Dear design office,

We rent lifting equipment to machine builders and fitting shops, and want our own electric chain hoist for 3,000 kg, the rating plated on our runways. We expect to take 3,000 a year. Works cost should stay below 1,600 euros.

It hangs in a trolley eye of 30 mm round bar, and the load rings are the same. Fitters set machines down on dowels, so we need at least 5 m/min fully loaded and a creep speed below 2.5 m/min. Hook travel is 2.5 m or more. Our halls are low: with the hook fully up, no more than 750 mm from hook seat to hook seat. Nothing of the body may reach further than 550 mm from the hook's axis, or we lose floor beside the columns. Two people hang it from a lift table, so 145 kg is the limit. Under full load it should hang within 2 degrees of level.

Chain and hooks must break at no less than four times the load, the chain even when worn by a tenth of its diameter. The hoist must refuse to pull more than 1.6 times its rating. If power fails, the load stays where it is, with half as much holding torque again in reserve. Slack chain must not dangle over the load.

Supply is 400 V, three phases, 50 Hz, from 16 A outlets. The operator walks with a hand control on low voltage, with a stop button. Mains, a powered trolley and an optional remote control must unplug, and nobody may be able to mix them up. Expect dust, hosing and oil mist (IP55), up to 200 starts an hour, running a third of the time.

Our mechanics must be able to adjust the brake and the overload limit while the hoist hangs.

Kind regards,
Purchasing, lifting equipment

**Design reasoning**

**What the load asks for**

3,000 kg is 29.4 kN. At 6.04 m/min that is 2.96 kW at the hook. I allow 88 % for gears, seals and chain wheel together, so the motor must give about 3.36 kW; I make it 3.5 kW.

First choice: one fall of chain or two. Two falls halve the pull, but need twice the chain running twice as fast, a sheave in the bottom block and a larger store for the slack. I take one fall. With 10 x 30 chain the two wire sections have 157 mm² and break at 126 kN, 4.3 times the load. Worn by a tenth of its diameter, it falls to 3.5. Chain of 11.2 x 34 has 197 mm², breaks at 158 kN (5.4 times), and still has 4.3 when worn. That settles the chain.

The wheel gets four pockets and draws 272 mm a turn, so the load acts at 43.3 mm on average and asks for 1,275 N m. Five pockets would run more smoothly, but need a quarter more torque at the wheel. The price of four is that the hanging chain swings 6.1 mm at each pocket, and guides and openings must leave room for it.

**Getting the hook into the middle**

The obvious row is motor, gearbox, chain wheel. The gear room takes about 129 mm, which would push the motor's end from 449 to 578 mm from the hook, past the 550 allowed. So the wheel goes between motor and gears. The pinion shaft runs from the motor through the hollow wheel, drives a countershaft, and the countershaft drives back onto the wheel. Both stages must then have the same centre distance: 12:133 teeth of module 1.5 and 13:74 of module 2.5 both give 108.75 mm. The ratio is 63.1. A worm would be simpler, but at 65 % efficiency it would want 4.6 kW.

The load gear takes 1,275 N m at 92.5 mm, or 13.8 kN, over a face 55 mm wide. That calls for 16MnCr5, case-hardened. The load gear overhangs the wheel's front bearing and levers on the rear one: (29.4 x 49 + 13.8 x 39.5) / 89.5 = 22 kN. When the overload clutch slips it is 32 kN, and up to 35 where a pocket shortens the chain's lever. That is more than the static rating of a single-row 6210, so the rear bearing is a double-row 4210.

**Two speeds, one brake, one clutch**

Creep speed could come from an inverter. For the price, a second winding in the same slots is the better buy: 4 poles and 12 poles, switched by contactors. 1,400 rpm gives 6.0 m/min. The slow winding's field turns at 500 rpm, which is 2.2 m/min. A load on its way down drives the rotor somewhat faster; 2.5 m/min would take 580 rpm. Slot liners and wedges are aramid paper, and a thermostat in the winding drops the main contactor.

A friction clutch between rotor and pinion shaft limits the pull. The rated load needs 23 N m there. A spring pressing with 1,220 N on two linings of 35 mm mean radius slips at 33.3 N m with a friction of 0.39, which is 1.45 times the load. A rod through the hollow pinion shaft brings the clutch's spring and nut to the front, where a mechanic can reach them.

The brake must sit on the load side of that clutch; behind the motor, a slipping clutch would drop the load. It goes on the pinion shaft's front end. Six springs press with 1,100 N and hold about 39 N m, against 1,275 / 63.1 = 20 N m from the load. Current releases it, so any power loss sets it. Three threaded sleeves set its 0.4 mm gap.

**Headroom and the ends of travel**

The top hook hangs in a forged yoke on two 16 mm pins, sunk in a slot across the roof. Above the roof it would cost about 45 mm. Both hooks are the same 42CrMo4 forging with an M30 x 2 shank; in the shank, even across the hole for the nut's pin, the stress is about 70 MPa. The bowl also bends, so it carries more stress and decides when the hook breaks.

A sprung striker on the bottom block, and a second one before the stop on the slack end, tip one rocker under the wheel. It opens the limit switch for that direction, and the spring takes 54 mm of run-on. The striker meanwhile rests on a pad of the ductile-iron lower guide. If a switch fails, the spring goes solid there and the clutch slips: 1.45 x 29.4 = 43 kN, and up to 48 where a pocket shortens the lever, goes into guide and frame, not into the rocker. Slack chain falls into a fabric bag that hangs under the body, left of the hook.

**Hanging level**

The motor's axis and the bag both lie left of the hook. I put a cast-iron weight of about 14 kg in the right of the control cover's crown. Full balance with an empty hook would take over 20 kg more and break the mass limit, so I accept some lean. The cover becomes heavy, and two rods in the gear cover carry it once its screws are out.

**How the pieces are made**

At 3,000 a year the housings pay for dies: centre frame, gear cover, motor flange and control cover are A380 die castings with walls of 3.5 to 5 mm. Sand castings would be heavier and need more milling. The motor case is a finned 6063 extrusion, sawn and bored. Hooks, yoke, block halves and gear blanks are forged. Guides and weight are sand-cast, since the weight only needs mass. Flat steel parts are laser-cut, as their numbers do not justify press tools; the laminations do. The hand control is moulded in flame-retardant ABS.

I buy chain, bearings, seals, contactors, transformer, switches and connectors. The mains socket has 4 pins, the other two have 7 and 8 holes, so no plug makes contact in another's socket. A transformer supplies the hand control with 24 V.

**Order of assembly**

Bearings, seals and chain guide go into the frame, then the wheel from behind, the pinion shaft from the front and the bearing holder from behind. Load gear and countershaft follow from the front, and the gear cover closes the oil room. Then come lower guide and clutch, the complete motor, and the top hook. Brake, clutch spring, switch panel, wiring and hand control follow, then the cover. Rocker, bag, chain, buffers and bottom block come last. After the oil fill, the clutch is set with the control cover off and tried under a test load with it on. The nut spins with the pinion shaft and the terminals near it carry 400 V, so the mains plug must be out whenever the cover is off. For each trial lift the cover goes back on the two rods, held by two of its screws.

**Check against the brief**

- Rating 3,000 kg: the motor gives 1,325 N m at the wheel for the 1,275 needed on average and 1,320 at the longest lever, 44.9 mm. Not yet shown: that is 4 % to spare on average and almost nothing at the longest lever, and it rests on the 88 % I allowed. The efficiency must be measured under load; if it is lower, the motor must be made stronger.
- Speeds: full speed met, 6.0 m/min. Creep speed met when lifting, at most 2.2 m/min; when lowering a full load it is to be tested.
- Travel: met. 107 pitches (3,638 mm), less half a wheel turn (136) and the straight ends (257 and 246), leave 3.0 m.
- Seat to seat: met, 682 mm where the striker lands.
- Reach from the hook: met, about 470 mm at the motor's far corner and 380 at the cover's.
- Mass: I specify 116 kg, but estimate about 128 kg with oil and wires. Both are below 145; to be weighed.
- Level under load: estimated at 0.3 degrees, and 1.6 where a pocket has drawn the chain in by 6.1 mm; to be tested.
- Breaking at four times: chain met, 5.4 new and 4.3 worn. Hooks to be tested.
- Overload limit: 1.45 at the mean lever by calculation, but 1.62 where a pocket has drawn the chain in to 38.7 mm, so just missed there. A turn of the nut takes off 5 %, so it must be set one turn slacker, for 1.38 and 1.54; the forces worked out for 1.45 then fall slightly. To be set and tested on each hoist, since friction varies.
- Holding reserve: 1.9 by calculation; to be tested.
- 30 mm ring: met, over 35 mm of throat with the latch open.
- Slack chain: met, by the bag. With the hook fully up, the bag's floor hangs about 94 mm below the hook's seat, so a wide load needs slings at least that long.
- Supply: met when running, 10.7 A with a trolley; the starting current is to be tested on a 16 A outlet.
- Low-voltage hand control with stop: met, 24 V.
- Plugs that cannot be mixed up: missed. The mains plug has only holes, so it can be screwed onto the other two sockets, though it connects nothing there. The key of this plug and its socket must move to another angle.
- IP55 and the starting duty: to be tested.
- Adjustment while hanging: both settings lie under the control cover. Met for the clutch, whose nut faces the front. The brake's upper sleeve lies behind the magnet, and the transformer leaves only 4.5 mm beside it, so a spanner must come from the side; if a trial shows that it can't, the transformer must move.
- Cost: not costed, so the 1,600 euros are open; quotes for castings and bought parts must be added up before release. The second winding, the die castings, the extruded case and laser-cut sheet serve it.

Weak spots I accept: with an empty hook and a full bag the centre of mass lies an estimated 29 mm to the side and 296 below the hook seat, so the hoist leans about 5.6 degrees. The wheel's rear bearing has as little as a seventh in reserve when the clutch slips.

**What could still come down on someone**

The control cover weighs about 16.5 kg and needs both hands. It comes off overhead, so a wire tether to the gear cover must catch it. If the lower limit fails under full load, load and drive add up to as much as 77 kN on the slack strand; that case must be tested, and the wheel bearings replaced afterwards. The clutch is the only guard there, as it is at the top, so the test must show that chain stop, guide and frame bear it.

The model that follows lacks the tether, the mains plug's new key and the slacker nut. The nut can wait for the final test; the tether, the key, the costing and the test at the lower stop hold up release.

design.py (build123d, millimetres) builds the pieces and their assembly, and ends with product, the parts list, where each made piece names the folder of its shop programs. Its other words: bodies: what moves as one, the first standing still; joins: how the copies of a body hold; joints: a tree, each at 0 in the pose drawn; stops: copies that meet at the end of a range; couples: gears, screws, belts and cables; followers: pushed along until they touch; springs: their two ends; cables: drawn only; order: each copy with the way it comes from, and how far; show: about six seconds of the product at work; stands: false if it is held, hung or bolted down; mounted: what a wall, door or bench holds; carries: the load of its use; yearly: how many are made in a year; spec: the ratings, loads, sizes and flows of such a product; drives: what moves each axis; tools: tool points with their payload; harnesses: wires and cables with their ends, holds and runs, cut to length; fills: oil, gas, sand, potting or vacuum in a vessel, not drawn. Part 1 of 6:

FILE: design.py
"""Electric chain hoist, 3 t on one fall, 6 and 2 m/min, with top hook, chain bag and pendant."""

import contextlib
import functools
import math

from build123d import *


# Pieces of the body are drawn about the motor axis: x to the right, y up, z from the chain's plane toward the control cover.

# Load chain EN 818-7 and its wheel
WIRE, PITCH, LINK_W, LINKS = 11.2, 34, 37, 112
LOAD_KG, LIFT, SPEED = 3000, 3000, 100  # SPEED: mm a second
POCKETS, WHEEL_R, WHEEL_D, WHEEL_W = 4, 44.85, 99, 52  # WHEEL_R: the circle of the flat links' end wires
POCKET_FLOOR, POCKET_L, POCKET_W, POCKET_FLARE = 32.8, 51, 38.5, 53
GROOVE_D, GROOVE_W, WHEEL_BORE = 47, 13, 24
FEED = 2 * POCKETS * PITCH / 360  # chain a degree
SWING = WHEEL_R - math.sqrt(WHEEL_R ** 2 - ((PITCH + WIRE) / 2) ** 2)  # each pocket draws the hanging chain in by this much

# Heights above the floor, which the bottom hook just clears
BOTTOM_HOOK_Z, BLOCK_Z, CHAIN_END_Z, AXIS_Z, TOP_HOOK_Z = 73.5, 153, 209.5, 691.5, 914
TOP_HOOK_TURN, BOTTOM_HOOK_TURN, BLOCK_TURN = 4, -25, -12

# Body
BODY_W, BODY_H, BODY_R, BODY_X, BODY_Y = 342, 260, 52, 50, 15
BODY_TOP, BODY_BOTTOM, BODY_LEFT, BODY_RIGHT = BODY_Y + BODY_H / 2, BODY_Y - BODY_H / 2, BODY_X - BODY_W / 2, BODY_X + BODY_W / 2
WALL, DRY_WALL, DRAFT, CORE_DRAFT, FORGE_DRAFT, GASKET = 5, 3.5, 0.5, 1, 7, 0.5
CORNER_R, ROOT_R, STEP_R, RIB_R, TIGHT_R, RIB_W = 3.5, 1.5, 1.3, 1, 0.8, 3.5  # cast radii: a later blend rolls in an earlier, larger one
SLIDE_WALL, BOSS_WALL, SCREW_BOSS, HOLLOW_D, LEADS = 4.5, 6, 15, 11, {5: 3.6, 6: 4.4, 8: 6.2}  # LEADS: cored for tapped holes
LEAD_IN, END_PLAY = 0.8, 0.2  # of the bearing seats and the gear shafts
STOCK, BORE_STOCK, FORGE_STOCK = 0.6, 0.8, 1.5  # what die castings have on machined faces and in seats, and what forgings have
SHRINK, PRESS, JOURNAL, SLIP = 0.09, 0.04, 0.01, -0.02  # what a shaft has over its hole in a shrink fit, a press fit, a bearing and a slip fit
CLEARANCE, BOLT_HOLE, PIVOT_PLAY = {3: 3.2, 4: 4.5, 5: 5.5, 6: 6.6, 8: 9}, 8.5, 0.2  # holes for screws, the close one for M8, and what a hole has over its pivot
LOCK_WASHERS = {4: (7.6, 0.9), 5: (8.8, 1.6), 6: (9.9, 1.6), 8: (12.7, 2)}  # outside and thickness; DIN 7980, for M4 DIN 127
MOTOR_FACE, FRAME_REAR, FRAME_FRONT, GEAR_WALL, CONTROL_FACE = -90, -74, 110, 160, 238
CHAMBER_R, CHAMBER_W, PARTITION = 74, 60, 31
WHEEL_SEAL, PINION_SEALS, ROTOR_SEAL = (60, 90, 8), ((22, 35, 7), (15, 26, 7)), (24, 35, 7)  # DIN 3760
GEAR_FLOOR, CONTROL_FLOOR = PARTITION + WALL, GEAR_WALL + WALL
WHEEL_BOSS, COUNTER_BOSS, PIN_BOSS, SEAL_BOSS, FRONT_RIBS, REAR_RIBS = 66, 56, 55, 177, 52, -45  # where bosses, seat and ribs end
END_CAP, END_CAP_Z = (37, 7), 28  # shuts the hole by which the press's anvil backs the countershaft's rear bearing
BORE_CLIP = (93.5, 3, 3.15)  # DIN 472 groove, thickness and width
SLOT_W, SLOT_FLOOR, SLOT_EDGE = 48, 94, 2
SLOT_WALL = SLOT_W / 2 + BOSS_WALL
NOTCH_X, NOTCH_Y, NOTCH_W, NOTCH_CORES = -82, -60, 84, (0, 22, 31)  # NOTCH_CORES: holes that thin the bracket's boss
PIN_D, PIN_SPAN, PIN_Y, PIN_L, PIN_HEAD = 16, 76, 120, 96, 19  # suspension pins; their long heads reach through the motor flange
KEEPER_T, KEEPER_W, KEEPER_SPAN, PIN_HOLE = 3, 28, 32, 20.5  # their keeper, on the flange's outside
TUNNEL_AT, TUNNEL_D = (168, -88), 22  # leads the motor and limit wires past the gear room
FILLER_AT, BLANK_AT, SPOT_FACE = (162, 147), (-25, 215), 1.3  # x and z on the top; depth of the plugs' seats
DRAIN_AT, GLAND_AT, ANCHOR_AT = (35, FILLER_AT[1]), (139, 196), (150, 176)  # x and z on the underside
LEVEL_AT, OIL_PORT, PORT_SEAT, PORT_WALL, OIL_LITRES = (-18, FILLER_AT[1]), 16, 24, 8, 2.2  # y and z on the right side; M16 x 1.5
SEALING_RING, BLANK_RING = (20, 16.2, 1.5), (12, 8.2, 1)  # DIN 7603, under each oil plug and under the blanking screw
PLAIN_WASHER = (16, 8.4, 1.6)  # ISO 7089, spreads the load of the gear cover's screws
SWITCH_PORT, BLANK_PORT, GLAND_PORT, ANCHOR_PORT = (12.2, 12, 20), (8, 14, 17), (20, 12, 30), (5, 12, 12)  # hole, its depth, spot face
MOUTH_THREAD, BRACKET_THREAD, COVER_THREAD, BRAKE_THREAD, PANEL_THREAD = 18, 17, 18, 20, 14  # depths of tapped holes
SOCKET_X, SOCKET_Y, SOCKET_Z, SOCKET_PITCH, SOCKET_PAD = BODY_LEFT - 1, 6, 200, 55, (50, 156)
SOCKET_FLANGE, SOCKET_HOLE, SOCKET_THREAD, SOCKET_SCREW_R, PLUG_L = 43, 26, 27, 18, 46
MAINS_POLES, TROLLEY_POLES, REMOTE_POLES, CONTACT_D, CONTACT_R = 4, 7, 8, 2.5, 7  # no plug fits another socket, and the live side is female


def corners(x, y, at=(0, 0)):
    return [(at[0] + i * x, at[1] + j * y) for j in (1, -1) for i in (-1, 1)]


def polar(r, angle):
    return (r * math.cos(math.radians(angle)), r * math.sin(math.radians(angle)))


def circle_of(n, r, start=0):
    return [polar(r, start + k * 360 / n) for k in range(n)]


def mirrored(side, x=1, y=1):
    """A closed outline from one of its sides; -1 names the coordinate that changes sign."""
    return [*side, *((x * u, y * v) for u, v in reversed(side))]


def along_walls(inset, left=(), right=(), bottom=(), top=()):
    return [*((BODY_LEFT + inset, y) for y in left), *((BODY_RIGHT - inset, y) for y in right),
            *((x, BODY_BOTTOM + inset) for x in bottom), *((x, BODY_TOP - inset) for x in top)]


BODY_AT = (BODY_X, BODY_Y)
COVER_SCREWS = corners(145, 112, BODY_AT)
GEAR_SCREWS, GEAR_THREAD = along_walls(18, left=(-28, 76), right=(-50, 78), bottom=(100, -46), top=(-46, 130)), (44.5, 63)
GEAR_SCREW_WAY, FLANGE_SCREW_WAY = 11, 9.4  # cored ahead of the threads
COVER_DOWELS, FLANGE_DOWELS, DOWEL_D, DOWEL_DEPTH = along_walls(18, left=[45], bottom=[130]), along_walls(11, left=[BODY_Y], right=[BODY_Y]), 8, 11
DOWEL_SLOT = 1  # in gear cover and motor flange, the second dowel's hole is so much longer than wide
FLANGE_SCREWS, FLANGE_SEAT, FLANGE_THREAD = corners(148, 107, BODY_AT), MOTOR_FACE + 8, (-65, -47)
PINS, KEEPER_AT = [(WHEEL_R + s * PIN_SPAN / 2, PIN_Y) for s in (-1, 1)], (WHEEL_R, PIN_Y)
KEEPER_SCREWS = [(x, PIN_Y) for x in (WHEEL_R - KEEPER_SPAN / 2, WHEEL_R + KEEPER_SPAN / 2)]
SOCKET_YS = [SOCKET_Y + k * SOCKET_PITCH for k in (1, 0, -1)]
SOCKET_SCREWS = circle_of(3, SOCKET_SCREW_R, 90)

# Control cover: depth, half width, top, bottom, corner radius
COVER_ROWS = [(0, 170, 129, -129, 51), (84, 167, 127.5, -127.5, 48), (92, 164, 126, -125, 46), (98, 160, 124, -121, 43),
              (104, 149, 119, -111, 38), (110, 136, 112, -96, 32), (114.5, 124, 104, -77, 27), (116.5, 115, 97, -60, 24)]
COVER_WALL, COVER_FLANGE, COVER_RECESS = 3.5, 16, (133, 98, 20)
COVER_GASKET, COVER_GAP, COVER_COLLAR, COVER_EAR = 2, 1.6, 9.4, 16  # collars round the screws stop the milled rim when the gasket is squeezed by a fifth
RECESS_END, RECESS_FLARE, RECESS_EDGE, COVER_LUG, CORED_M6 = 120, 5, 5, 13, 7.4
COVER_Z, LID_SCREWS = CONTROL_FACE + COVER_GAP - STOCK, [(x - BODY_X, y - BODY_Y) for x, y in COVER_SCREWS]
PLATE_W, PLATE_H, PLATE_R, PLATE_T, PLATE_UP = 225, 144, 23, 0.5, 21
WARNING, WARNING_AT, LABEL_T = (72, 58, 5), (40, 0), 0.3  # length, height and corner radius
# The balance weight fills the right of the cover's crown, across the hook from motor and bag
WEIGHT_LEFT, WEIGHT_Z, WEIGHT_GAP = -45, 62, 3
WEIGHT_SCREWS, WEIGHT_SEAT, WEIGHT_THREAD, WEIGHT_POCKET = corners(50, 55, (45, 15)), 93, 19, 21
WEIGHT_SPOT_D, WEIGHT_SPOT_Z = 18, WEIGHT_Z + 2  # spot faces under the screws' washers
# Two rods in the gear cover reach into the weight: they carry the cover when its screws are out, and line it up
CARRIERS, CARRIER_D, CARRIER_L, CARRIER_HOLE, CARRIER_LEAD = [(41, 123), (41, -92)], 14, 148, 15.5, 2
CARRIER_STUD, CARRIER_NECK, CARRIER_TIP, CARRIER_FLATS = (8, 16), (6.4, 2.5), (9, 5), (11, 14)  # each: across, length

# Gears: module, teeth of the pinion and of the gear
FIRST, SECOND, SHIFT, BACKLASH = (1.5, 12, 133), (2.5, 13, 74), 0.4, 0.1
CENTRES = FIRST[0] * (FIRST[1] + FIRST[2]) / 2
LEAD_CORRECTION, CORRECTED_BACKLASH = -0.2, 0.2  # the second pinion's teeth slant so many degrees, left-handed, to lie on the load gear as the load tilts it
COUNTER_ANGLE = 8
COUNTER_AT = polar(CENTRES, COUNTER_ANGLE)
SPLINE, SPLINE_BORE, SPLINE_PLAY = (1.5, 31), 44.3, 0.08  # involute spline of the load gear
LOAD_GEAR_Z, LOAD_GEAR_W, SPLINE_Z, FIRST_GEAR_Z, FIRST_GEAR_W, COVER_SEATS = 61, 55, 74, 118, 22, 152
FIRST_GEAR_L, FIRST_GEAR_RIM, FIRST_GEAR_BORE = COVER_SEATS - FIRST_GEAR_Z, 9, 28
FIRST_WEB, LOAD_WEB = (62, 178, 6), (72, 156, 16)  # forged recesses: inside, outside, depth
PINION_D, WHEEL_LAND = PINION_SEALS[0][0], WHEEL_SEAL[0]
PINION_W, PINION_NECK, WHEEL_NECK = 28, (15.4, 14), (42.6, 14)  # necks let the hob run out: diameter, length
NECK_R, RELIEF = 1.5, (0.5, 2, 0.5)  # radius at shoulders; grinding relief: depth, width, radius
SEAL_LEAD = (2, 3)  # the cone that leads a lip onto its land: what it takes off the diameter, length
WHEEL_SEATS, COUNTER_SEAT, PINION_SEAT = (-52, 39), 38, -69  # where the bearings begin
LOAD_WASHER, WASHER_CORNER = (60, 40.8, 3), 0.4  # between the load gear and its circlip; the radius at its shoulder
# The wheel's rear bearing carries 22 kN, and 32 when the clutch slips: it has two rows, which stand 40
BEARINGS = {4210: (50, 90, 23), 6004: (20, 42, 12), 6205: (25, 52, 15), 6206: (30, 62, 16), 6210: (50, 90, 20), 6302: (15, 42, 13), 6305: (25, 62, 17)}
CIRCLIPS = {8: (7.6, 0.8, 1.5), 14: (13.4, 1, 2.1), 20: (19, 1.2, 2.6), 25: (23.9, 1.2, 3), 40: (37.5, 1.75, 4.4)}  # DIN 471: groove, thickness, width
HOLDER_D, HOLDER_Z, HOLDER_T, HOLDER_L, HOLDER_RIM, HOLDER_SCREWS = 100, -48, 6, 18, 140, circle_of(4, 58, 25)
HOLDER_RING_R, HOLDER_BOSS_R = 2.5, 2  # cast radii at the roots of the holder's ring and of its upper screw bosses

# Slip clutch between rotor and pinion shaft. A rod through the shaft leads to its spring and nut under the control cover
CLUTCH_Z, CLUTCH_D, CLUTCH_SLEEVE, CLUTCH_FLATS, CLUTCH_END = -80, 88, 40, 37, -98
LINING_T, CLUTCH_PLATE_T, CLUTCH_RING_T, CLUTCH_LUG = 3, 4, 4.6, 14
CLUTCH_BORE, CLUTCH_NOSE, CLUTCH_FLANGE, CLUTCH_LAND, CLUTCH_LINING_BORE = 20, 28.5, 6, -8, 50
DRUM_D, DRUM_L, DRUM_BORE, DRUM_BACK, DRUM_FLOOR, DRUM_SLOT, DRUM_LEAD = 100, 61, 25, 17, 22, 51, 1.5
CUP_D, CUP_L, CUP_DEPTH = 48, 16, 10  # the pressure cup can follow 2.6 of wear
CLUTCH_ROD, CLUTCH_ROD_Z, CLUTCH_ROD_L, CLUTCH_ROD_BORE = 6, -115, 404, 6.5
CLUTCH_ROD_THREADS, CLUTCH_SOCKET = (12, 40), (3, 4)  # M6 at the cup and at the nut; a key in the hexagon socket holds the rod while the nut is turned
# 61 N/mm over 20 press with 1220 N: it slips at 1.45 times the 23 N m that the rated load takes. A turn of the nut, or 1 of wear, changes that by 5 %.
SLIP_TORQUE = 33.3  # N m
CLUTCH_SPRING_D, CLUTCH_WIRE, CLUTCH_COILS, CLUTCH_SPRING_FREE, CLUTCH_SPRING_L = 27, 4.5, 6, 64, 44
SEAT_T, SEAT_SPIGOT = 3, 4
CLUTCH_RING_Z = CLUTCH_Z - 2 * LINING_T - CLUTCH_PLATE_T - CLUTCH_RING_T

# Motor, 3.5 and 1.15 kW, 4 and 12 poles
MOTOR_W, MOTOR_CROWN, MOTOR_R, MOTOR_L = 206, 8, 36, 250
MOTOR_END = MOTOR_FACE - MOTOR_L
FIN_SLOTS, FIN_PITCH, FIN_GAP, FIN_ROOT = 9, 16, 8, 78
MOTOR_SCREWS, MOTOR_THREAD, SCREW_PORT, CASE_BORE = corners(80, 80), 24, 6.8, 178
COWL_L, COWL_WALL, COWL_FLANGE, COWL_TAPER, COWL_RECESS = 109, 2.5, 11, 3, (60, 73, 10)
MOTOR_PLATE_Y, MOTOR_PLATE_Z, MOTOR_PLATE_L, MOTOR_PLATE_H = -8, -209, 94, 26
PLATE_RIVETS, PLATE_RIVET_D = [(s * (MOTOR_PLATE_L / 2 - 4), 0) for s in (-1, 1)], 2.5
GRILLE, GRILLE_SLOT, GRILLE_DRAFT = (56, 11, 3, 11), (50, 6), 3  # the cowl's air inlet: pitches and counts
FLANGE_RIBS, FLANGE_RIB_H, CUP_FLOOR = circle_of(6, 78, 30), 20, -127  # the cup round the clutch
SHIELD_DEPTH, SHIELD_WALL, SHIELD_LUG = 38, 4.5, (18, 8)
STATOR_D, STATOR_BORE, STACK_Z, STACK_L, STATOR_SLOTS, HEAD_L = 180, 115, -332, 160, 36, 31
STACK_ROOM = 0.7  # behind the stator, whose length strays by a lamination
AIR_GAP, ROTOR_BORE, BARS, END_RING = 0.4, 38, 28, (44, 113, 7)
BAR_TOP, BAR_FOOT, BAR_MOUTH = (53.1, 6.4), (35, 2.4), 1.5  # a bar's round ends: from the axis, across; its slot is open to the air gap
STATOR_PIN, STATOR_PIN_R, STATOR_PIN_ZS = (6, 14), 87.2, (12, 120)  # pressed into the case, they take the torque when it is warm
STATOR_GROOVE = (6.1, 87)  # width and floor of the stamped groove by which the stack slides over them
SLOT_SPAN, SLOT_WIDTHS, SLOT_MOUTH, LINER_T, WEDGE_T, CUFF = (1.5, 20), (5.6, 8.8), 2.5, 0.25, 0.8, 1.5  # from the bore outward
HEAD_R, HEAD_W, THERMAL_ANGLE, MOTOR_LEADS, LEAD_HOLE = 72.3, 24, -16, (72, 0), 18
ROTOR_SEATS, PRELOAD_GAP, SPIGOT_D, SPIGOT_L = (-383, -158), 2, STATOR_D - 0.08, STACK_Z - MOTOR_END - STACK_ROOM  # the end shield's spigot shuts the stator in
FAN_Z, FAN_D, FAN_BORE, FAN_HUB, FAN_FLAT = -396, 160, 20, 18, 8.5
FAN_T, BLADES, BLADE_ROOT, BLADE_H, BLADE_T = 2.5, 9, 30, 38, 1.3
MOTOR_WATTS, MOTOR_RPM, MOTOR_AMPS, MAINS_AMPS = 3500, 1400, 8.4, 10.7
EFFICIENCY = 0.88  # of gears, seals and chain wheel together: the rated load takes 3.36 kW
DRUM_Z = ROTOR_SEATS[1] + BEARINGS[6206][2]

# Brake on the load side of the clutch
POST_Z, BRAKE_D, BRAKE_PLATE_T, BRAKE_DISC_T, ARMATURE_T, BRAKE_GAP, MAGNET_L = 184, 146, 5.6, 4, 7.6, 0.4, 35.5
BRAKE_HUB_Z, BRAKE_HUB_L, MAGNET_BORE = 187, 20, 44
BRAKE_SPLINE, BRAKE_BORE, DISC_SPLINE, DISC_BORE = (0.5, 27), 12.7, (1.5, 22), 31.2  # involute splines in the hub and in the disc: module, teeth; bores
BRAKE_NECK, PINION_END = (12.2, 177, 184), BRAKE_HUB_Z + BRAKE_HUB_L + 3  # the hob's run-out: diameter, from, to
BRAKE_SLEEVE, SLEEVE_PITCH, SLEEVE_HEX, SLEEVE_THREAD, MAGNET_THREAD = 12, 1, (14, 6), 11, 16  # hollow screws set the gap, 0.17 a flat
BRAKE_PLATE_BORE, BRAKE_LINING = 56, (110, 74)
COIL, FORMER_T, POTTING_T, COIL_HOLE = (104, 72, 26), 1.2, 2.5, 6  # the coil's groove: outside, inside, depth
FORMER_R, GATE_FLAT = 0.7, 0.7  # the former's inside corners; the flat on its flanges that sinks the gate's vestige
COIL_LEADS = (sum(COIL[:2]) / 4, 0)
SPRING_D, SPRING_WIRE, SPRING_COILS, SPRING_FREE, SPRING_POCKET = 10, 1.8, 8, 32, 24  # six press with 1100 N, which holds 39 N m
BRAKE_SCREWS, BRAKE_SPRINGS = circle_of(3, 64, 90), circle_of(6, 62, 0)
ARMATURE_Z = POST_Z + BRAKE_PLATE_T + 2 * LINING_T + BRAKE_DISC_T
MAGNET_Z = ARMATURE_Z + ARMATURE_T + BRAKE_GAP
SLEEVE_FREE = MAGNET_Z - POST_Z - BRAKE_PLATE_T  # what stands out of the magnet

# Switchgear
PANEL_T, RAIL_LS = 2, (148, 126)
PANEL_Z = POST_Z + PANEL_T
PANEL_EDGE = [(-60, 78), (48, 78), (76, 45), (76, -72), (212, -72), (212, 95), (180, 116), (176, 133), (-60, 133)]
PANEL_SCREWS, BAR_Y = [(165, 124), (92, -62)], 44  # the upper carrier rod clamps the panel too
BAR_SCREWS = [(-88, BAR_Y), (198, BAR_Y)]
EARTH_SCREWS = [(-80, 92), (-75, -78), (60, -92)]  # in the gear cover, one each for mains, trolley and motor
RAILS, TRANSFORMER_AT, STRIP_AT, EARTH_AT = [(117, 88), (145, 0)], (-12, 105), (153, -60), (100, 44)
RAIL_SCREWS = [(x + s * 50, y) for x, y in RAILS for s in (-1, 1)]
CONTACTOR, RELAY, RECTIFIER, FUSE = (45, 58, 73, 6), (22.5, 70, 72, 3), (22.5, 60, 55, 4), (8, 58, 45, 1)  # width, height, depth, terminals a side
LOOM_Z, BAR_Z, BAR_W, BAR_T, BAR_FOOT_L = 282, 293, 14, 2, (12, 7)  # the bar that the loom is tied to; a foot's length outside and inside its screw
CLIP_W, CLIP_T, CLIP_REACH, CLIP_BOSS, CLIP_THREAD = 10, 1.2, 8, 9, 11  # P-clips; CLIP_REACH: from the bundle to the screw
MOTOR_CLIP, MOTOR_CLIPS, MOTOR_EARTH, FLANGE_POST = 10, [(128, -10), (152, -42)], (112, 38), -76  # bundle, screws and their posts' tips in the motor flange
LIMIT_CLIP, LIMIT_CLIPS = 7, [(66, -60, -58), (132, -72, 19)]  # in the frame
MOTOR_CLIP_TURNS, RING_T = (55, 35), 1  # RING_T: of a ring terminal
TRANSFORMER_FEET, STRIP_HOLES = corners(39, 18), [(-32, 0), (32, 0)]

# Chain guide and limit rocker
GUIDE_R, GUIDE_FOOT, CHAIN_ROOM = 73.5, -103, 1.3
GUIDE_DOWELS, GUIDE_DOWEL, GUIDE_SCREWS, GUIDE_POCKET = [(-69, -60), (69, -60)], (4, 16), corners(67, 23), ((-24, 24), (-95, -62))
FLAT_TRACK, UPRIGHT_TRACK, GUIDE_T = WIRE / 2 + CHAIN_ROOM, LINK_W / 2 + CHAIN_ROOM, CHAMBER_W / 2 - 0.8
SAND_DRAFT, SAND_STOCK, SAND_R = 1.5, 2, 2.5
MOUTH_L, MOUTH_W, MOUTH_PLAY, MOUTH_SCREWS, STRIPPER_SCREWS = 152, 94, 1, corners(67, 39), (-9, 9)
MOUTH_COUNTERBORE, STRIPPER_T, STRIPPER_NOSE = (11, 6.5), 12, (-24, -13)
# Each strand leaves the lower guide through a boss with a flared mouth, on which its striker lands. In pairs the slack side comes first.
STRANDS, LANDINGS, LANDING_SIZE, LANDING_R, LANDING_FLARE = (SWING / 2 - WHEEL_R, WHEEL_R - SWING / 2), (-14.5, -22.5), (42, 55), 16, (4, 25)
ROCKER_Y, ROCKER_UP, ROCKER_T, ROCKER_L, ROCKER_W, ROCKER_WAIST = -131, 6, 3, 110, 90, (20, 22)
ROCKER_FORK, ROCKER_FINGER, ROCKER_EAR, EAR_SPAN, TOE_SPAN, TOE_PROUD = (16, 19), 12, 14, 34, 67, 4.5  # ROCKER_FORK: where its opening begins, radius
ROCKER_TOP, ROCKER_TIP = ROCKER_UP + ROCKER_T, math.degrees(math.asin(TOE_PROUD / WHEEL_R))  # a striker that has landed tips it so far
ROCKER_STOP = math.degrees(math.asin((BODY_BOTTOM - ROCKER_Y) / math.hypot(ROCKER_L / 2, ROCKER_TOP)) - math.atan2(ROCKER_TOP, ROCKER_L / 2))
CENTRING_AT, CENTRING_POCKET, CENTRING_DEPTH = [(27, 37), (-27, -37)], 8.5, 9  # two springs in pockets of the guide hold it level
CENTRING_D, CENTRING_WIRE, CENTRING_COILS, CENTRING_FREE, CENTRING_L = 8, 1, 7, 20.5, BODY_BOTTOM - ROCKER_Y - ROCKER_TOP + CENTRING_DEPTH
ROCKER_PIN, ROCKER_PIN_GRIP, PIVOT_LUG, PIVOT_SPAN = 8, 58, (16, 7), 43
SWITCH_X, SWITCH_Y, SWITCH_Z, SWITCH_TRAVEL, SWITCH_SUNK, SWITCH_FREE = 27, -107, -62, 6, 2, 1  # SWITCH_FREE: from the level rocker to each plunger

# Hook: a point on the inside, one on the back, and the thickness, from the neck round to the tip
HOOK_SEAT, HOOK_BACK = 27, {150: (72, 32), 180: (75, 33), 210: (76.5, 33), 240: (76.5, 33), 270: (73, 33), 300: (66.5, 31), 330: (60, 26)}  # angle: radius, thickness
HOOK_ROWS = [((16, 75), (-16.5, 75), 31), ((11, 63), (-20, 67), 31), ((1.5, 47.5), (-28, 58.5), 31), ((-12, 29.5), (-43.5, 51), 31),
             *((polar(HOOK_SEAT, angle), polar(r, angle), thick) for angle, (r, thick) in HOOK_BACK.items()),
             ((32.5, 4), (56.5, -5), 19), ((42.5, 21), (56.5, 15), 14), ((49.5, 30), (59.5, 26), 11), ((54, 33.5), (59, 31.5), 6)]
HOOK_FULL = [1, 0.9, 0.75, *[0.6] * 7, 0.7, 0.8, 0.9, 0.9, 0.9]  # of each row: 1 is an ellipse, less has flatter flanks
HOOK_COLLAR, HOOK_SHOULDER, HOOK_END, SHANK_D, SHANK_PITCH, NUT_D, NUT_H, NUT_PIN = 37, 76.5, 122, 30, 2, 44, 20, 14
SPRING_PIN_D, SPRING_PIN_L, SPRING_PIN_WALL, SPRING_PIN_CHAMFER, SPRING_PIN_SLOT = 6, 40, 1.2, 1.3, 0.72  # ISO 8752, locks the nut
NUT_Y, NUT_SLOTS, NUT_SLOT_W, NUT_COLLAR = HOOK_END - NUT_H, (30, 90, 150), 6.3, 10.5  # a slot meets the pin at every sixth of a turn
YOKE_TOP, YOKE_SEAT = (TOP_HOOK_Z - y - AXIS_Z - PIN_Y for y in (HOOK_SHOULDER, NUT_Y))
YOKE_L, YOKE_FOOT, YOKE_BORE, YOKE_RECESS = 112, -18, SHANK_D + 0.5, NUT_D + 2
LATCH_AT, LATCH_ANGLE, LATCH_OPEN, LUG_D, LUG_W = (20.5, 63), -69.7, 63.9, 11.5, 15.4
LATCH_L, LATCH_T, LATCH_WEB, LATCH_HEEL, LATCH_FORK, LATCH_RIVET = 46, 1.5, 7.5, 4, 10, 4  # the back runs from LATCH_HEEL to LATCH_L, the cheeks go on as a fork
LATCH_W = LUG_W + 0.6 + 2 * LATCH_T
SPRING_SLOT, SPRING_SLOT_L, LATCH_LEG, HOOK_LEG, LATCH_COIL = 6, 17, (28, 5.6), (-6.7, -5), (0.8, 2.8, 4.8)  # coil: wire, radius, length
SPRING_FLOOR, SPRING_SLOT_Y = LATCH_AT[0] - 7, LATCH_AT[1] - 3

# Bottom block and buffer
BLOCK_W, BLOCK_H, BLOCK_T, BLOCK_SCREWS, BLOCK_SEAT, BLOCK_BORE = 76, 82, 28, [(-29, 58), (29, 58)], 15, SHANK_D + 0.6
END_LINK_Y = CHAIN_END_Z - BLOCK_Z + (PITCH + WIRE) / 2
THRUST, THRUST_BALL = (30, 47, 11), 6.35  # 51106
THRUST_Z = BOTTOM_HOOK_Z + NUT_Y - THRUST[2]
NUT_ROOM = (THRUST[1] + 0.4, THRUST_Z - BLOCK_Z, THRUST[2] + NUT_H + 1)  # in the block: diameter, floor, height
BUFFER_D, BUFFER_WIRE, BUFFER_L, BUFFER_COILS, STRIKER_D, STRIKER_T, STRIKER_SPIGOT = 51, 4.5, 103, 8, 72, 3, 12
BUFFER_PITCHES = [BUFFER_WIRE + 0.2, *[(BUFFER_L - 3 * BUFFER_WIRE + 0.6) / BUFFER_COILS] * BUFFER_COILS, BUFFER_WIRE + 0.2]
STRIKER_Z = BLOCK_Z + BLOCK_H + BUFFER_L
TRIP = AXIS_Z + BODY_BOTTOM + LANDINGS[1] - STRIKER_Z - STRIKER_T  # rise at which the striker has opened the switch, and lands on the guide
TOUCH = TRIP - TOE_PROUD  # and at which it meets the rocker
BUFFER_STROKE = BUFFER_COILS * (BUFFER_PITCHES[1] - BUFFER_WIRE)  # should the switch fail, the spring goes solid under the guide and the clutch slips
RISE = TRIP + BUFFER_STROKE
STOP_LINK, STOP_SCREWS, STOP_SEAT, STOP_L, STOP_W, STOP_T = LINKS - 5, [(-25, 0), (25, 0)], 8, 63, 41, 16
STOP_FACE, TAIL_EDGE, BUFFER_LINKS = 21.9, 2, 4  # a second buffer and the tail striker lie before the stop, on so many links

# Chain bag
BAG_X, RIM_Z, RIM_W, RIM_H, RIM_T, CLOTH = -164, 516.5, 220, 42, 2, 1.5
ROD_X, ROD_L, ROD_DOWN, RIVET_DOWN = -182, 244, 12, 33
RIVETS_FRONT, RIVETS_SIDE, RIVET_HOLE, BAG_SEAM = (26, 77), 85, 5.2, (308, 320)  # the floor laps the wall between these depths
BAG_WASHER = (15, 5.3, 1.2)  # ISO 7093, on the hem under each rivet
HANGER_W, HANGER_T, HANGER_L = 44.4, 3, 109  # HANGER_L: from its bolt to the rod
HANGER_XS, HANGER_ZS = (-18, 8), (-HANGER_L - 10, 7)  # about its bolt
BRACKET_W, BRACKET_T, BRACKET_LUGS, BRACKET_LUG_T = 48, 6, 32, 5.5
BRACKET_UNDER, BRACKET_SCREWS = 8, [(-100, -12), (-100, 12)]  # the plate's height over the bolt; x and z in the frame's notch
ROD_Z = RIM_Z - ROD_DOWN
LUG_X, LUG_SPAN, LUG_T, LUG_FOOT, LUG_H, LUG_LAP = BAG_X + RIM_W / 2 + WHEEL_R, 57, 2.5, -36, 20, 24  # LUG_LAP: welded to the rim
BAG_HALF, BAG_R, BAG_FLOOR_R, GUSSET_R, BAG_SLANT = RIM_W / 2 - RIM_T, 6, 20, 2, 6.5  # BAG_SLANT: under the hem, the side toward the hook leans away from it
BAG_TOP, BAG_HEM, BAG_DEPTH = 20, RIM_H, 349  # under the rim's top
BAG_LAP, BAG_TAB, BAG_NOTCH, HEM_END = 12, 75, 2, 90  # the side seams' allowance; where the riveted tabs and the hem end
BAG_FOLDS, FOLD_WIDTHS, FOLD_ANGLE, FOLD_R = [(0, -62), (54, 15)], (9, 60), 8, 10  # slanting folds: their places and widths at the top and at the seam
# The slack chain folds above its heap, whose tail hangs on the rod
FOLD_X, FOLD_FOOT, FOLD_H = -94, 367.5, (65, 143)  # FOLD_H: its least and greatest height
HEAP_AT, HEAP_SIZE, HEAP_TOP, HEAP_STEP, HEAP_TURNS = (-182, -3), (71, 85), 335.5, 33, 4.36
TAIL_FOOT, TAIL_TOP = (6, 242), (79, 462)  # y and z of the straight part, which rises out of the heap's middle
FALL_LINKS, LIVE_LINKS = 7, 28  # links that stay straight under the wheel; links up to the heap

# Pendant: place along it, half width, back, front, corner radius
PENDANT_ROWS = [(0, 16, -17, 13, 6), (-28, 20, -25, 22, 6), (-56, 23, -33, 27, 7), (-84, 24, -38, 25, 8), (-116, 24, -35, 23, 8),
                (-150, 25, -30, 25, 8), (-186, 25, -27, 27, 8), (-218, 23, -23, 26, 8), (-252, 18, -16, 19, 9)]
CAP_JOINT = ((-55, 27), (-81, -37))  # y and z at the front and at the back
PENDANT_SEAM = ((0, -31), (-160, -19.5), (-300, 3.5))  # y and z on the arc of the lid's joint
PENDANT_AT, PENDANT_TURN, PENDANT_TILT, PENDANT_WALL = (93, -215, 410), -3, 28, 2.5
PANEL_FACE, STOP_Y, BUTTON_YS, BUTTON_W, LABEL_Y, STOP_TRAVEL, BUTTON_TRAVEL = 16, -96, (-150, -178), 25, -205, 4, 5
SWITCH_SEAT, PENDANT_LABEL, STOP_HOLE, BUTTON_R, BUTTON_PLAY = PANEL_FACE - 13, (23, 15, 0.5), 16.2, 4, 0.25
TRAY_ROWS, TRAY_R, TRAY_EDGE, NOSE_R = [(PANEL_FACE, 28, -218, -82), (30, 36, -221, -58)], 4, 1.5, 7  # the buttons' recess: height, width, foot, head
PENDANT_GASKET, PENDANT_BOSS, PENDANT_WELL, LID_ROOT, LID_RIB, LID_RIB_TIPS = 1, 6, 9.2, -40, 1.3, (-20, -20, -9, -9)
CAP_SCREWS, CAP_GRIP, SWITCH_POSTS = [(-11, 14), (11, 14)], 70, [(0, -128), (0, -200)]
CASE_SCREWS, CASE_SEAT, CASE_BOSS, GASKET_EAR = corners(12, 45, (0, -163)), 0, 3, (12, 7.8)  # GASKET_EAR: width and hole
SLEEVE_D, SLEEVE_L, SLEEVE_BEND, SLEEVE_BACK, CAP_SEAT, CABLE_D, GLAND_L = 20, 84, 130, -5, 29, 12, 24
WIRE_PIN, WIRE_BAR, WIRE_OFF = 3, (-25, 16), 8.4  # the strain wire's pin in the cap, and its place in the sleeve
SLEEVE_BORE, SLEEVE_OFF, SEAL_LIP, SEAL_SQUEEZE = CABLE_D - 0.3, 1, 0.2, 1  # the sleeve grips cable and wire, and a lip each button
SLEEVE_SLIT = (2.2, 20)  # width, and degrees of the sleeve's bend
PRY_NOTCH, SHUT_OFF = (10, 3.5, 1), 5  # in the cap's front edge: width, height, depth; its flanks lean so many degrees
PENDANT_R, NOTCH_ROOM, WIRE_SLOT = 1.2, 4, (7, 34.5)  # inside corners; from the cap's screws to their recesses' walls; width and depth of the strain wire's slot
STRAIN_D, WIRE_EYE_T, BARREL_X, BARREL = 2, 1.5, -8, (6, 15)  # the strain wire and the eye swaged on its upper end

# The leads that hang from the plugs
MAINS_LEAD = [(-249, -200, 729), (-282, -202, 663), (-301, -203, 535), (-294, -203, 295), (-290, -203, 105)]
TROLLEY_LEAD = [(-252, -196, 676), (-286, -186, 613), (-317, -185, 475), (-306, -185, 315), (-295, -185, 105)]
LEAD_END_Z = 25.5


# Features that many pieces share; each works on the part that is being built

def slope(angle):
    return math.tan(math.radians(angle))


def rod(d, z0, z1, at=((0, 0),), mode=Mode.ADD):
    with Locations(*[(x, y, (z0 + z1) / 2) for x, y in at]):
        Cylinder(d / 2, abs(z1 - z0), mode=mode)


def bore(d, z0, z1, at=((0, 0),)):
    rod(d, z0, z1, at, Mode.SUBTRACT)


def drill(d, depth, way, starts, mode=Mode.SUBTRACT):
    with Locations(*[Plane(start, z_dir=way).location for start in starts]):
        Cylinder(d / 2, depth, align=(Align.CENTER, Align.CENTER, Align.MIN), mode=mode)


def cross_hole(d, *heights):
    """Holes along y through the whole piece."""
    drill(d, FAR, (0, 1, 0), [(0, -FAR / 2, z) for z in heights or [0]])


def block(xs, ys, zs, mode=Mode.ADD):
    with Locations(tuple(sum(span) / 2 for span in (xs, ys, zs))):
        Box(*(abs(b - a) for a, b in (xs, ys, zs)), mode=mode)


def across(size, middle=0):
    return (middle - size / 2, middle + size / 2)


def turn(*points, mode=Mode.ADD):
    """Revolves an outline of (diameter, z) about z; a third number rounds that corner."""
    with BuildSketch(Plane.XZ) as half:
        with BuildLine():
            Polyline(*[(d / 2, z) for d, z, *_ in points], close=True)
        make_face()
        for d, z, r in (point for point in points if len(point) == 3):
            fillet(half.vertices().sort_by_distance((d / 2, z, 0))[0], r)
    revolve(half.sketch, axis=Axis.Z, mode=mode)


def shaft(start, *steps, lead=0.5, root=0):
    """A stepped shaft from z = start through (diameter, z of its end). High steps have a chamfer and the root radius, low ones are a short cone."""
    def edge(d, other, z, way):
        if d - other > 2 * lead + 1.8:
            return [(d - 2 * lead, z), (d, z + way * lead)][::way]
        if root and other - d > 2 * (root + lead) + 1:
            return [(d, z, root)]
        return [(d, z + 2 * way * (0.1 < d - other < 1.8))]

    points, z = [(0, start)], start
    sizes = [0, *(d for d, _ in steps), 0]
    for before, (d, end), after in zip(sizes, steps, sizes[2:]):
        points += edge(d, before, z, 1) + edge(d, after, end, -1)
        z = end
    turn(*points, (0, z))


def neck(d, z0, z1, r):
    """A turned groove down to diameter d, with round corners."""
    turn((d, z0, r), (d, z1, r), (FAR, z1), (FAR, z0), mode=Mode.SUBTRACT)


def relief(d, shoulder, way):
    """The neck that lets the grinding wheel run out where a seat of diameter d meets its shoulder."""
    depth, width, r = RELIEF
    return (d - 2 * depth, shoulder, shoulder + way * width, r)


def journal(number, z):
    """The step of a shaft that carries this bearing from z on."""
    return (BEARINGS[number][0] + JOURNAL, z + BEARINGS[number][2])


def boss(d, root, tip, at=((0, 0),), mode=Mode.ADD, draft=1.5):
    """A cast boss that is d across at its tip."""
    with Locations(*[Plane((x, y, root), z_dir=(0, 0, tip - root)).location for x, y in at]):
        Cone(d / 2 + abs(tip - root) * slope(draft), d / 2, abs(tip - root), align=(Align.CENTER, Align.CENTER, Align.MIN), mode=mode)


def cored(d, mouth, floor, at=((0, 0),), draft=1.5, mode=Mode.SUBTRACT):
    """A cast hole that is d across at its mouth."""
    boss(d - 2 * abs(floor - mouth) * slope(draft), mouth, floor, at, mode, draft)


def core_pins(d, mouth, floor, at=((0, 0),)):
    """The die's pins for holes that are d across at their mouths."""
    cored(d, mouth, floor, at, CORE_DRAFT, Mode.ADD)


def seat_of(d, mouth, floor, at=((0, 0),), mode=Mode.ADD):
    """What is bored out for a bearing or a seal, with its lead-in."""
    lead = math.copysign(LEAD_IN, floor - mouth)
    rod(d, mouth, floor, at, mode)
    boss(d, mouth - lead, mouth + lead, at, mode, 45)


def rounded(xs, ys, r, z=0, plane=Plane.XY):
    with BuildSketch(plane.offset(z)) as sketch:
        with Locations((sum(xs) / 2, sum(ys) / 2)):
            RectangleRounded(abs(xs[1] - xs[0]), abs(ys[1] - ys[0]), r)
    return sketch.sketch


def outline(points, r=0, plane=Plane.XY):
    with BuildSketch(plane) as sketch:
        with BuildLine():
            Polyline(*points, close=True)
        make_face()
        if r:
            fillet(sketch.vertices(), r)
    return sketch.sketch


def slot(a, b, width, z=0, plane=Plane.XY):
    with BuildSketch(plane.offset(z)) as sketch:
        with Locations(((a[0] + b[0]) / 2, (a[1] + b[1]) / 2)):
            SlotCenterToCenter(math.dist(a, b), width, rotation=math.degrees(math.atan2(b[1] - a[1], b[0] - a[0])))
    return sketch.sketch


def even_spline(points, start, end):
    """A spline with evenly spaced knots, so that a loft joins like points; start and end are its directions."""
    tangents = [way.normalized() * (b - a).length for way, (a, b) in ((start, points[:2]), (end, points[-2:]))]
    return Edge.make_spline(points, tangents, parameters=list(range(len(points))), scale=False)


def drafted(sketch, length, draft=CORE_DRAFT, mode=Mode.ADD, edge=0):
    """Extrudes a sketch that lies square to z, up or down, narrowing as it goes; edge rounds its tip."""
    face = sketch.face()
    with BuildPart(mode=Mode.PRIVATE) as lump:
        extrude(face if face.normal_at().Z * length > 0 else -face, abs(length), taper=draft)
        if edge:
            fillet(lump.edges().group_by(Axis.Z)[-1 if length > 0 else 0], edge)
    add(lump.part, mode=mode)


def parted(sketch, up, down, draft):
    """Extrudes a sketch both ways from the parting."""
    for length in (up, -down):
        drafted(sketch, length, draft)


def rib(a, b, width, root, tip, mode=Mode.ADD, draft=CORE_DRAFT, edge=0):
    drafted(slot(a, b, width + 2 * abs(tip - root) * slope(draft), root), tip - root, draft, mode, edge)


def floor_ribs(lines, floor, tip, draft=2):
    """Takes ribs with round roots and tips out of a core; each line is a pair of places."""
    way, foot = math.copysign(1, tip - floor), RIB_W / 2 + abs(tip - floor) * slope(draft)
    side = [(RIB_W / 2, tip), (foot, floor), (foot + ROOT_R + 0.1, floor), (foot + ROOT_R + 0.4, floor - way * (BOSS_WALL + 1))]
    with BuildSketch() as section:
        add(outline(mirrored(side, x=-1)))
        fillet([v for v in section.vertices() if abs(v.X) < foot + 0.1], ROOT_R)
    starts = [Plane((*a, 0), x_dir=(a[1] - b[1], b[0] - a[0], 0), z_dir=(b[0] - a[0], b[1] - a[1], 0)) for a, b in lines]
    add([extrude(start * section.sketch, math.dist(*line), start.z_dir, mode=Mode.PRIVATE) for start, line in zip(starts, lines)], mode=Mode.SUBTRACT)


def pad(xs, ys, r, root, tip, mode=Mode.ADD, draft=CORE_DRAFT, edge=0):
    """A drafted block with round corners, of these sizes at its tip."""
    more = abs(tip - root) * slope(draft)
    drafted(rounded(*((a - more, b + more) for a, b in (xs, ys)), r + more, root), tip - root, draft, mode, edge)


def blend(part, r=RIB_R):
    """Rounds the corners that the last feature makes with what was there."""
    fillet(part.edges(Select.NEW), r)


@contextlib.contextmanager
def cast_in(core, r=RIB_R):
    """What is drawn in here stands in a casting's room: it is taken out of the core, and its roots are rounded."""
    with BuildPart(mode=Mode.PRIVATE) as features:
        yield
    add(features.part, mode=Mode.SUBTRACT)
    blend(core, r)


def keyseat(d, key, z, side=1):
    """DIN 6885 A seat on the shaft's +x or -x side; key: width, height, length, depth in the shaft."""
    width, height, length, depth = key
    floor = Plane((side * (d / 2 - depth), 0, z), x_dir=(0, 0, 1), z_dir=(side, 0, 0))
    extrude(slot((-(length - width) / 2, 0), ((length - width) / 2, 0), width, plane=floor), height, mode=Mode.SUBTRACT)


def keyway_floor(d, key):
    return d / 2 + key[1] - key[3] + 0.3


def keyed_bore(d, key, z0, z1, lead=0.5):
    """A hub's bore with lead-ins and a DIN 6885 keyway on its +x side."""
    turn((0, z0), (d + 2 * lead, z0), (d, z0 + lead), (d, z1 - lead), (d + 2 * lead, z1), (0, z1), mode=Mode.SUBTRACT)
    block((0, keyway_floor(d, key)), across(key[0]), (z0, z1), Mode.SUBTRACT)


def clip_groove(d, z, way=1):
    """DIN 471 groove whose loaded flank lies at z."""
    floor, thick, _ = CIRCLIPS[d]
    turn((floor, z), (2 * d, z), (2 * d, z + way * (thick + 0.1)), (floor, z + way * (thick + 0.1)), mode=Mode.SUBTRACT)


def ring(outside, inside, thick):
    with BuildPart() as part:
        rod(outside, 0, thick)
        bore(inside, 0, thick)
    return part.part

def teeth(module, count, shift, z, thin=BACKLASH, grow=0, addendum=1):
    """Involute teeth of 20 degrees, the first on +x; thin comes off each tooth, grow goes on tips and roots."""
    pitch_r, pressure = module * count / 2, math.radians(20)
    base, tip, root = pitch_r * math.cos(pressure), pitch_r + module * (addendum + shift) + grow, pitch_r - module * (1.25 - shift) + grow

    def half(r):
        roll = math.acos(min(base / r, 1))
        width = module * (math.pi / 2 + 2 * shift * math.tan(pressure)) - thin
        return math.degrees(width / (2 * pitch_r) + math.tan(pressure) - pressure - math.tan(roll) + roll)

    low = max(base, root)
    radii = [low + (tip - low) * t for t in (0, 0.12, 0.35, 0.65, 1)]
    step = 360 / count
    with BuildLine(mode=Mode.PRIVATE) as tooth:
        for side in (-1, 1):
            Spline(*[polar(r, side * half(r)) for r in radii])
            if low > root:
                Line(polar(root, side * half(low)), polar(low, side * half(low)))
        ThreePointArc(polar(tip, -half(tip)), (tip, 0), polar(tip, half(tip)))
        ThreePointArc(polar(root, half(low)), polar(root, step / 2), polar(root, step - half(low)))
    with BuildSketch(Plane.XY.offset(z)) as sketch:
        make_face([edge.rotate(Axis.Z, k * step) for k in range(count) for edge in tooth.edges()])
    return sketch.sketch


def tip_d(module, count, shift):
    return module * (count + 2 + 2 * shift)


def hob(module, count, shift, z0, z1, thin=BACKLASH, helix=0):
    """Cuts the tooth gaps in a turned blank."""
    with BuildSketch(Plane.XY.offset(z0)) as gaps:
        Circle(tip_d(module, count, shift) / 2 + module)
        add(teeth(module, count, shift, 0, thin, addendum=1.1), mode=Mode.SUBTRACT)
    if helix:
        twist = math.degrees((z1 - z0) * slope(helix) / (module * count / 2))
        add(Solid.extrude_linear_with_rotation(gaps.sketch.face().rotate(Axis.Z, -twist / 2), (0, 0, z0), (0, 0, z1 - z0), twist), mode=Mode.SUBTRACT)
    else:
        extrude(gaps.sketch, z1 - z0, mode=Mode.SUBTRACT)


def channel(width, depth, t, plane):
    """The section of a bent channel: its back lies on x = 0 and its legs point to +x; the bends have a radius of t inside."""
    with BuildSketch(plane) as sketch:
        with Locations((depth, 0)):
            RectangleRounded(2 * depth, width, 2 * t)
            RectangleRounded(2 * (depth - t), width - 2 * t, t, mode=Mode.SUBTRACT)
        Rectangle(2 * depth, 2 * width, mode=Mode.INTERSECT)
    return sketch.sketch


GEAR_KEY, DRUM_KEY, CLUTCH_KEY = (8, 7, 28, 4), (8, 7, 20, 4), (6, 6, 25, 3.5)
GEAR_KEY_Z, DRUM_KEY_Z, CLUTCH_KEY_Z = 135.5, -131, -83.5
FAR = 400  # past the end of any piece


# Body castings

def body_section(inset, z):
    return rounded(across(BODY_W - 2 * inset, BODY_X), across(BODY_H - 2 * inset, BODY_Y), BODY_R - inset, z)


def skin(z):
    """How far the draft takes the outside in from the gear room's joint."""
    return abs(z - FRAME_FRONT) * slope(DRAFT)


def room_section(inset, z, bosses):
    """The inside of the wall, with bosses (diameter, places) tied to it."""
    with BuildSketch(Plane.XY.offset(z)) as sketch:
        add(body_section(inset, 0))
        for d, places in bosses:
            with Locations(*places):
                Circle(d / 2, mode=Mode.SUBTRACT)
            add([slot(at, to_wall(at), RIB_W) for at in places], mode=Mode.SUBTRACT)
        for amount in (-CORNER_R, CORNER_R):
            offset(amount=amount)
    return sketch.sketch


def room(mouth, floor, wall, *bosses):
    with BuildPart() as core:
        extrude(room_section(skin(mouth) + wall, mouth, bosses), floor - mouth)
        draft(core.faces() - core.faces().filter_by(Plane.XY), Plane((0, 0, mouth), z_dir=(0, 0, floor - mouth)), CORE_DRAFT)
        fillet(core.faces().sort_by(Axis.Z)[0 if floor < mouth else -1].edges(), ROOT_R)
    return core.part


def to_wall(at, by=40):
    """A point that much nearer to the body's nearest wall, or beyond it."""
    x, y = (math.copysign(max(abs(v) - (size / 2 - BODY_R), 0), v) for v, size in ((at[0] - BODY_X, BODY_W), (at[1] - BODY_Y, BODY_H)))
    return (at[0] + by * x / math.hypot(x, y), at[1] + by * y / math.hypot(x, y))


GEAR_BOSSES = ((SCREW_BOSS, GEAR_SCREWS), (SCREW_BOSS, COVER_DOWELS), (TUNNEL_D + 2 * DRY_WALL, [TUNNEL_AT]))
FLANGE_BOSSES, COVER_BOSSES = ((SCREW_BOSS, FLANGE_SCREWS), (SCREW_BOSS, FLANGE_DOWELS)), ((12.8, COVER_SCREWS),)
POSTS = [(POST_Z, PANEL_SCREWS + BAR_SCREWS[1:] + EARTH_SCREWS), (PANEL_Z, BAR_SCREWS[:1])]  # the loom bar's right foot stands on the panel
FRAME_RIBS = [*(((0, 0), at) for at in (*PINS, (-100, BODY_TOP), (-FAR, 0), polar(FAR, COUNTER_ANGLE))),
              (COUNTER_AT, (190, BODY_TOP)), (COUNTER_AT, GEAR_SCREWS[4])]
COVER_RIBS = [*(((0, 0), at) for at in (COUNTER_AT, *GEAR_SCREWS[:2], *GEAR_SCREWS[5:7])), *((COUNTER_AT, at) for at in (*GEAR_SCREWS[2:5], GEAR_SCREWS[7]))]


def lower_slides():
    """What the die forms from below: the chain chamber with its mouth, the seats of the limit switches' nuts, and the notch for the bag's bracket."""
    flare, low = FAR * slope(DRAFT), CHAMBER_R - FAR
    with BuildPart() as mouth:
        pad(across(MOUTH_L), across(MOUTH_W), 6, FAR, -GUIDE_FOOT, draft=2)
        core_pins(LEADS[6], -GUIDE_FOOT, 1 - GUIDE_FOOT - MOUTH_THREAD, MOUTH_SCREWS)
        boss(SWITCH_PORT[2], FAR, -BODY_BOTTOM - SWITCH_SUNK, [(s * SWITCH_X, SWITCH_Z) for s in (-1, 1)], draft=2)
    with BuildPart() as notch:
        pad((-FAR, NOTCH_X), across(NOTCH_W), 3, FAR, -NOTCH_Y, edge=RIB_R)
        core_pins(LEADS[6], -NOTCH_Y, 1 - NOTCH_Y - BRACKET_THREAD, [*BRACKET_SCREWS, *((BRACKET_SCREWS[0][0], z) for z in NOTCH_CORES)])
    with BuildPart() as chamber:
        with BuildSketch():
            with BuildLine():
                ThreePointArc((CHAMBER_R, 0), (0, CHAMBER_R), (-CHAMBER_R, 0))
                Polyline((-CHAMBER_R, 0), (-CHAMBER_R - flare, -FAR), (CHAMBER_R + flare, -FAR), (CHAMBER_R, 0))
            make_face()
        extrude(amount=CHAMBER_W, both=True)
        cheek = [(CHAMBER_R + 1, CHAMBER_W / 2), (low, CHAMBER_W / 2 + flare)]
        extrude(outline(mirrored(cheek, y=-1), plane=Plane.YZ), FAR, both=True, mode=Mode.INTERSECT)
        add(mouth.part, rotation=(90, 0, 0))
    return [chamber.part, Rot(90, 0, 0) * notch.part]


def frame_block():
    """The frame's outside, with the yoke's slot across its top."""
    with BuildPart() as yoke_slot:
        pad((-FAR, FAR), across(SLOT_W), 3, -FAR, -SLOT_FLOOR, edge=2.5)
    with BuildPart() as frame:
        drafted(body_section(0, FRAME_FRONT + STOCK), FRAME_REAR - FRAME_FRONT - 2 * STOCK, DRAFT)
        add(yoke_slot.part, rotation=(90, 0, 0), mode=Mode.SUBTRACT)
        blend(frame, SLOT_EDGE)
        add(lower_slides(), mode=Mode.SUBTRACT)
    return frame.part


def notch_wall(root, side):
    pad((-FAR, NOTCH_X + WALL), (-FAR, NOTCH_Y + SLIDE_WALL), 7, root, side * (NOTCH_W / 2 + SLIDE_WALL), edge=CORNER_R)


def mouth_wall(root, side):
    pad(across(MOUTH_L + 2 * SLIDE_WALL), (-FAR, GUIDE_FOOT + WALL), WALL, root, side * (MOUTH_W / 2 + WALL), edge=ROOT_R)


def mouth_bosses(root, side):
    for x, z in MOUTH_SCREWS[:2]:
        rib((x, BODY_BOTTOM), (x, GUIDE_FOOT + 16), 11, root, side * (z + BOSS_WALL), Mode.SUBTRACT, DRAFT)


def gear_room():  # the core of the frame's oil side
    step = [(-FAR, 0), (-FAR, GEAR_FLOOR), (SLOT_FLOOR - 4, GEAR_FLOOR), (SLOT_FLOOR + 4, SLOT_WALL), (FAR, SLOT_WALL), (FAR, 0)]
    with BuildPart() as core:
        add(room(FRAME_FRONT + STOCK, PARTITION - WALL, WALL, *GEAR_BOSSES))
        extrude(outline(step, CORNER_R, Plane.YZ), FAR, both=True, mode=Mode.SUBTRACT)
        blend(core, ROOT_R)
        with cast_in(core, STEP_R):
            notch_wall(0, 1)
        with cast_in(core, TIGHT_R):
            mouth_wall(0, 1)
        mouth_bosses(0, 1)
        with cast_in(core, ROOT_R):
            boss(BEARINGS[6210][1] + 2 * BOSS_WALL, 0, WHEEL_BOSS, draft=CORE_DRAFT)
            boss(BEARINGS[6305][1] + 2 * WALL, 0, COUNTER_BOSS, [COUNTER_AT])
            boss(PIN_D + 2 * BOSS_WALL, 0, PIN_BOSS, PINS, draft=CORE_DRAFT)
        floor_ribs(FRAME_RIBS, GEAR_FLOOR, FRONT_RIBS, CORE_DRAFT)
        for at in PINS:
            rib(at, to_wall(at), RIB_W, 0, FRONT_RIBS, Mode.SUBTRACT)
    return core.part


def chamber_wall():
    """The chain chamber's wall with the ring for the bearing holder; two ribs hang the ring's flanks from the suspension pins"""
    holder, upper = HOLDER_Z - STOCK, HOLDER_SCREWS[1::-1]
    with BuildPart() as wall:
        rib((0, 0), (0, -FAR), 2 * (CHAMBER_R + SLIDE_WALL), GEAR_FLOOR, -CHAMBER_W / 2 - BOSS_WALL, edge=CORNER_R)
        boss(HOLDER_D + 2 * WALL, 0, holder)
        blend(wall, HOLDER_RING_R)
        for screw, pin in zip(upper, PINS):
            rib((0, 0), screw, SCREW_BOSS, 0, holder)
            blend(wall, HOLDER_BOSS_R)
            rib(screw, pin, BOSS_WALL, GEAR_FLOOR, REAR_RIBS, draft=DRAFT, edge=ROOT_R)
            blend(wall, ROOT_R)
    return wall.part
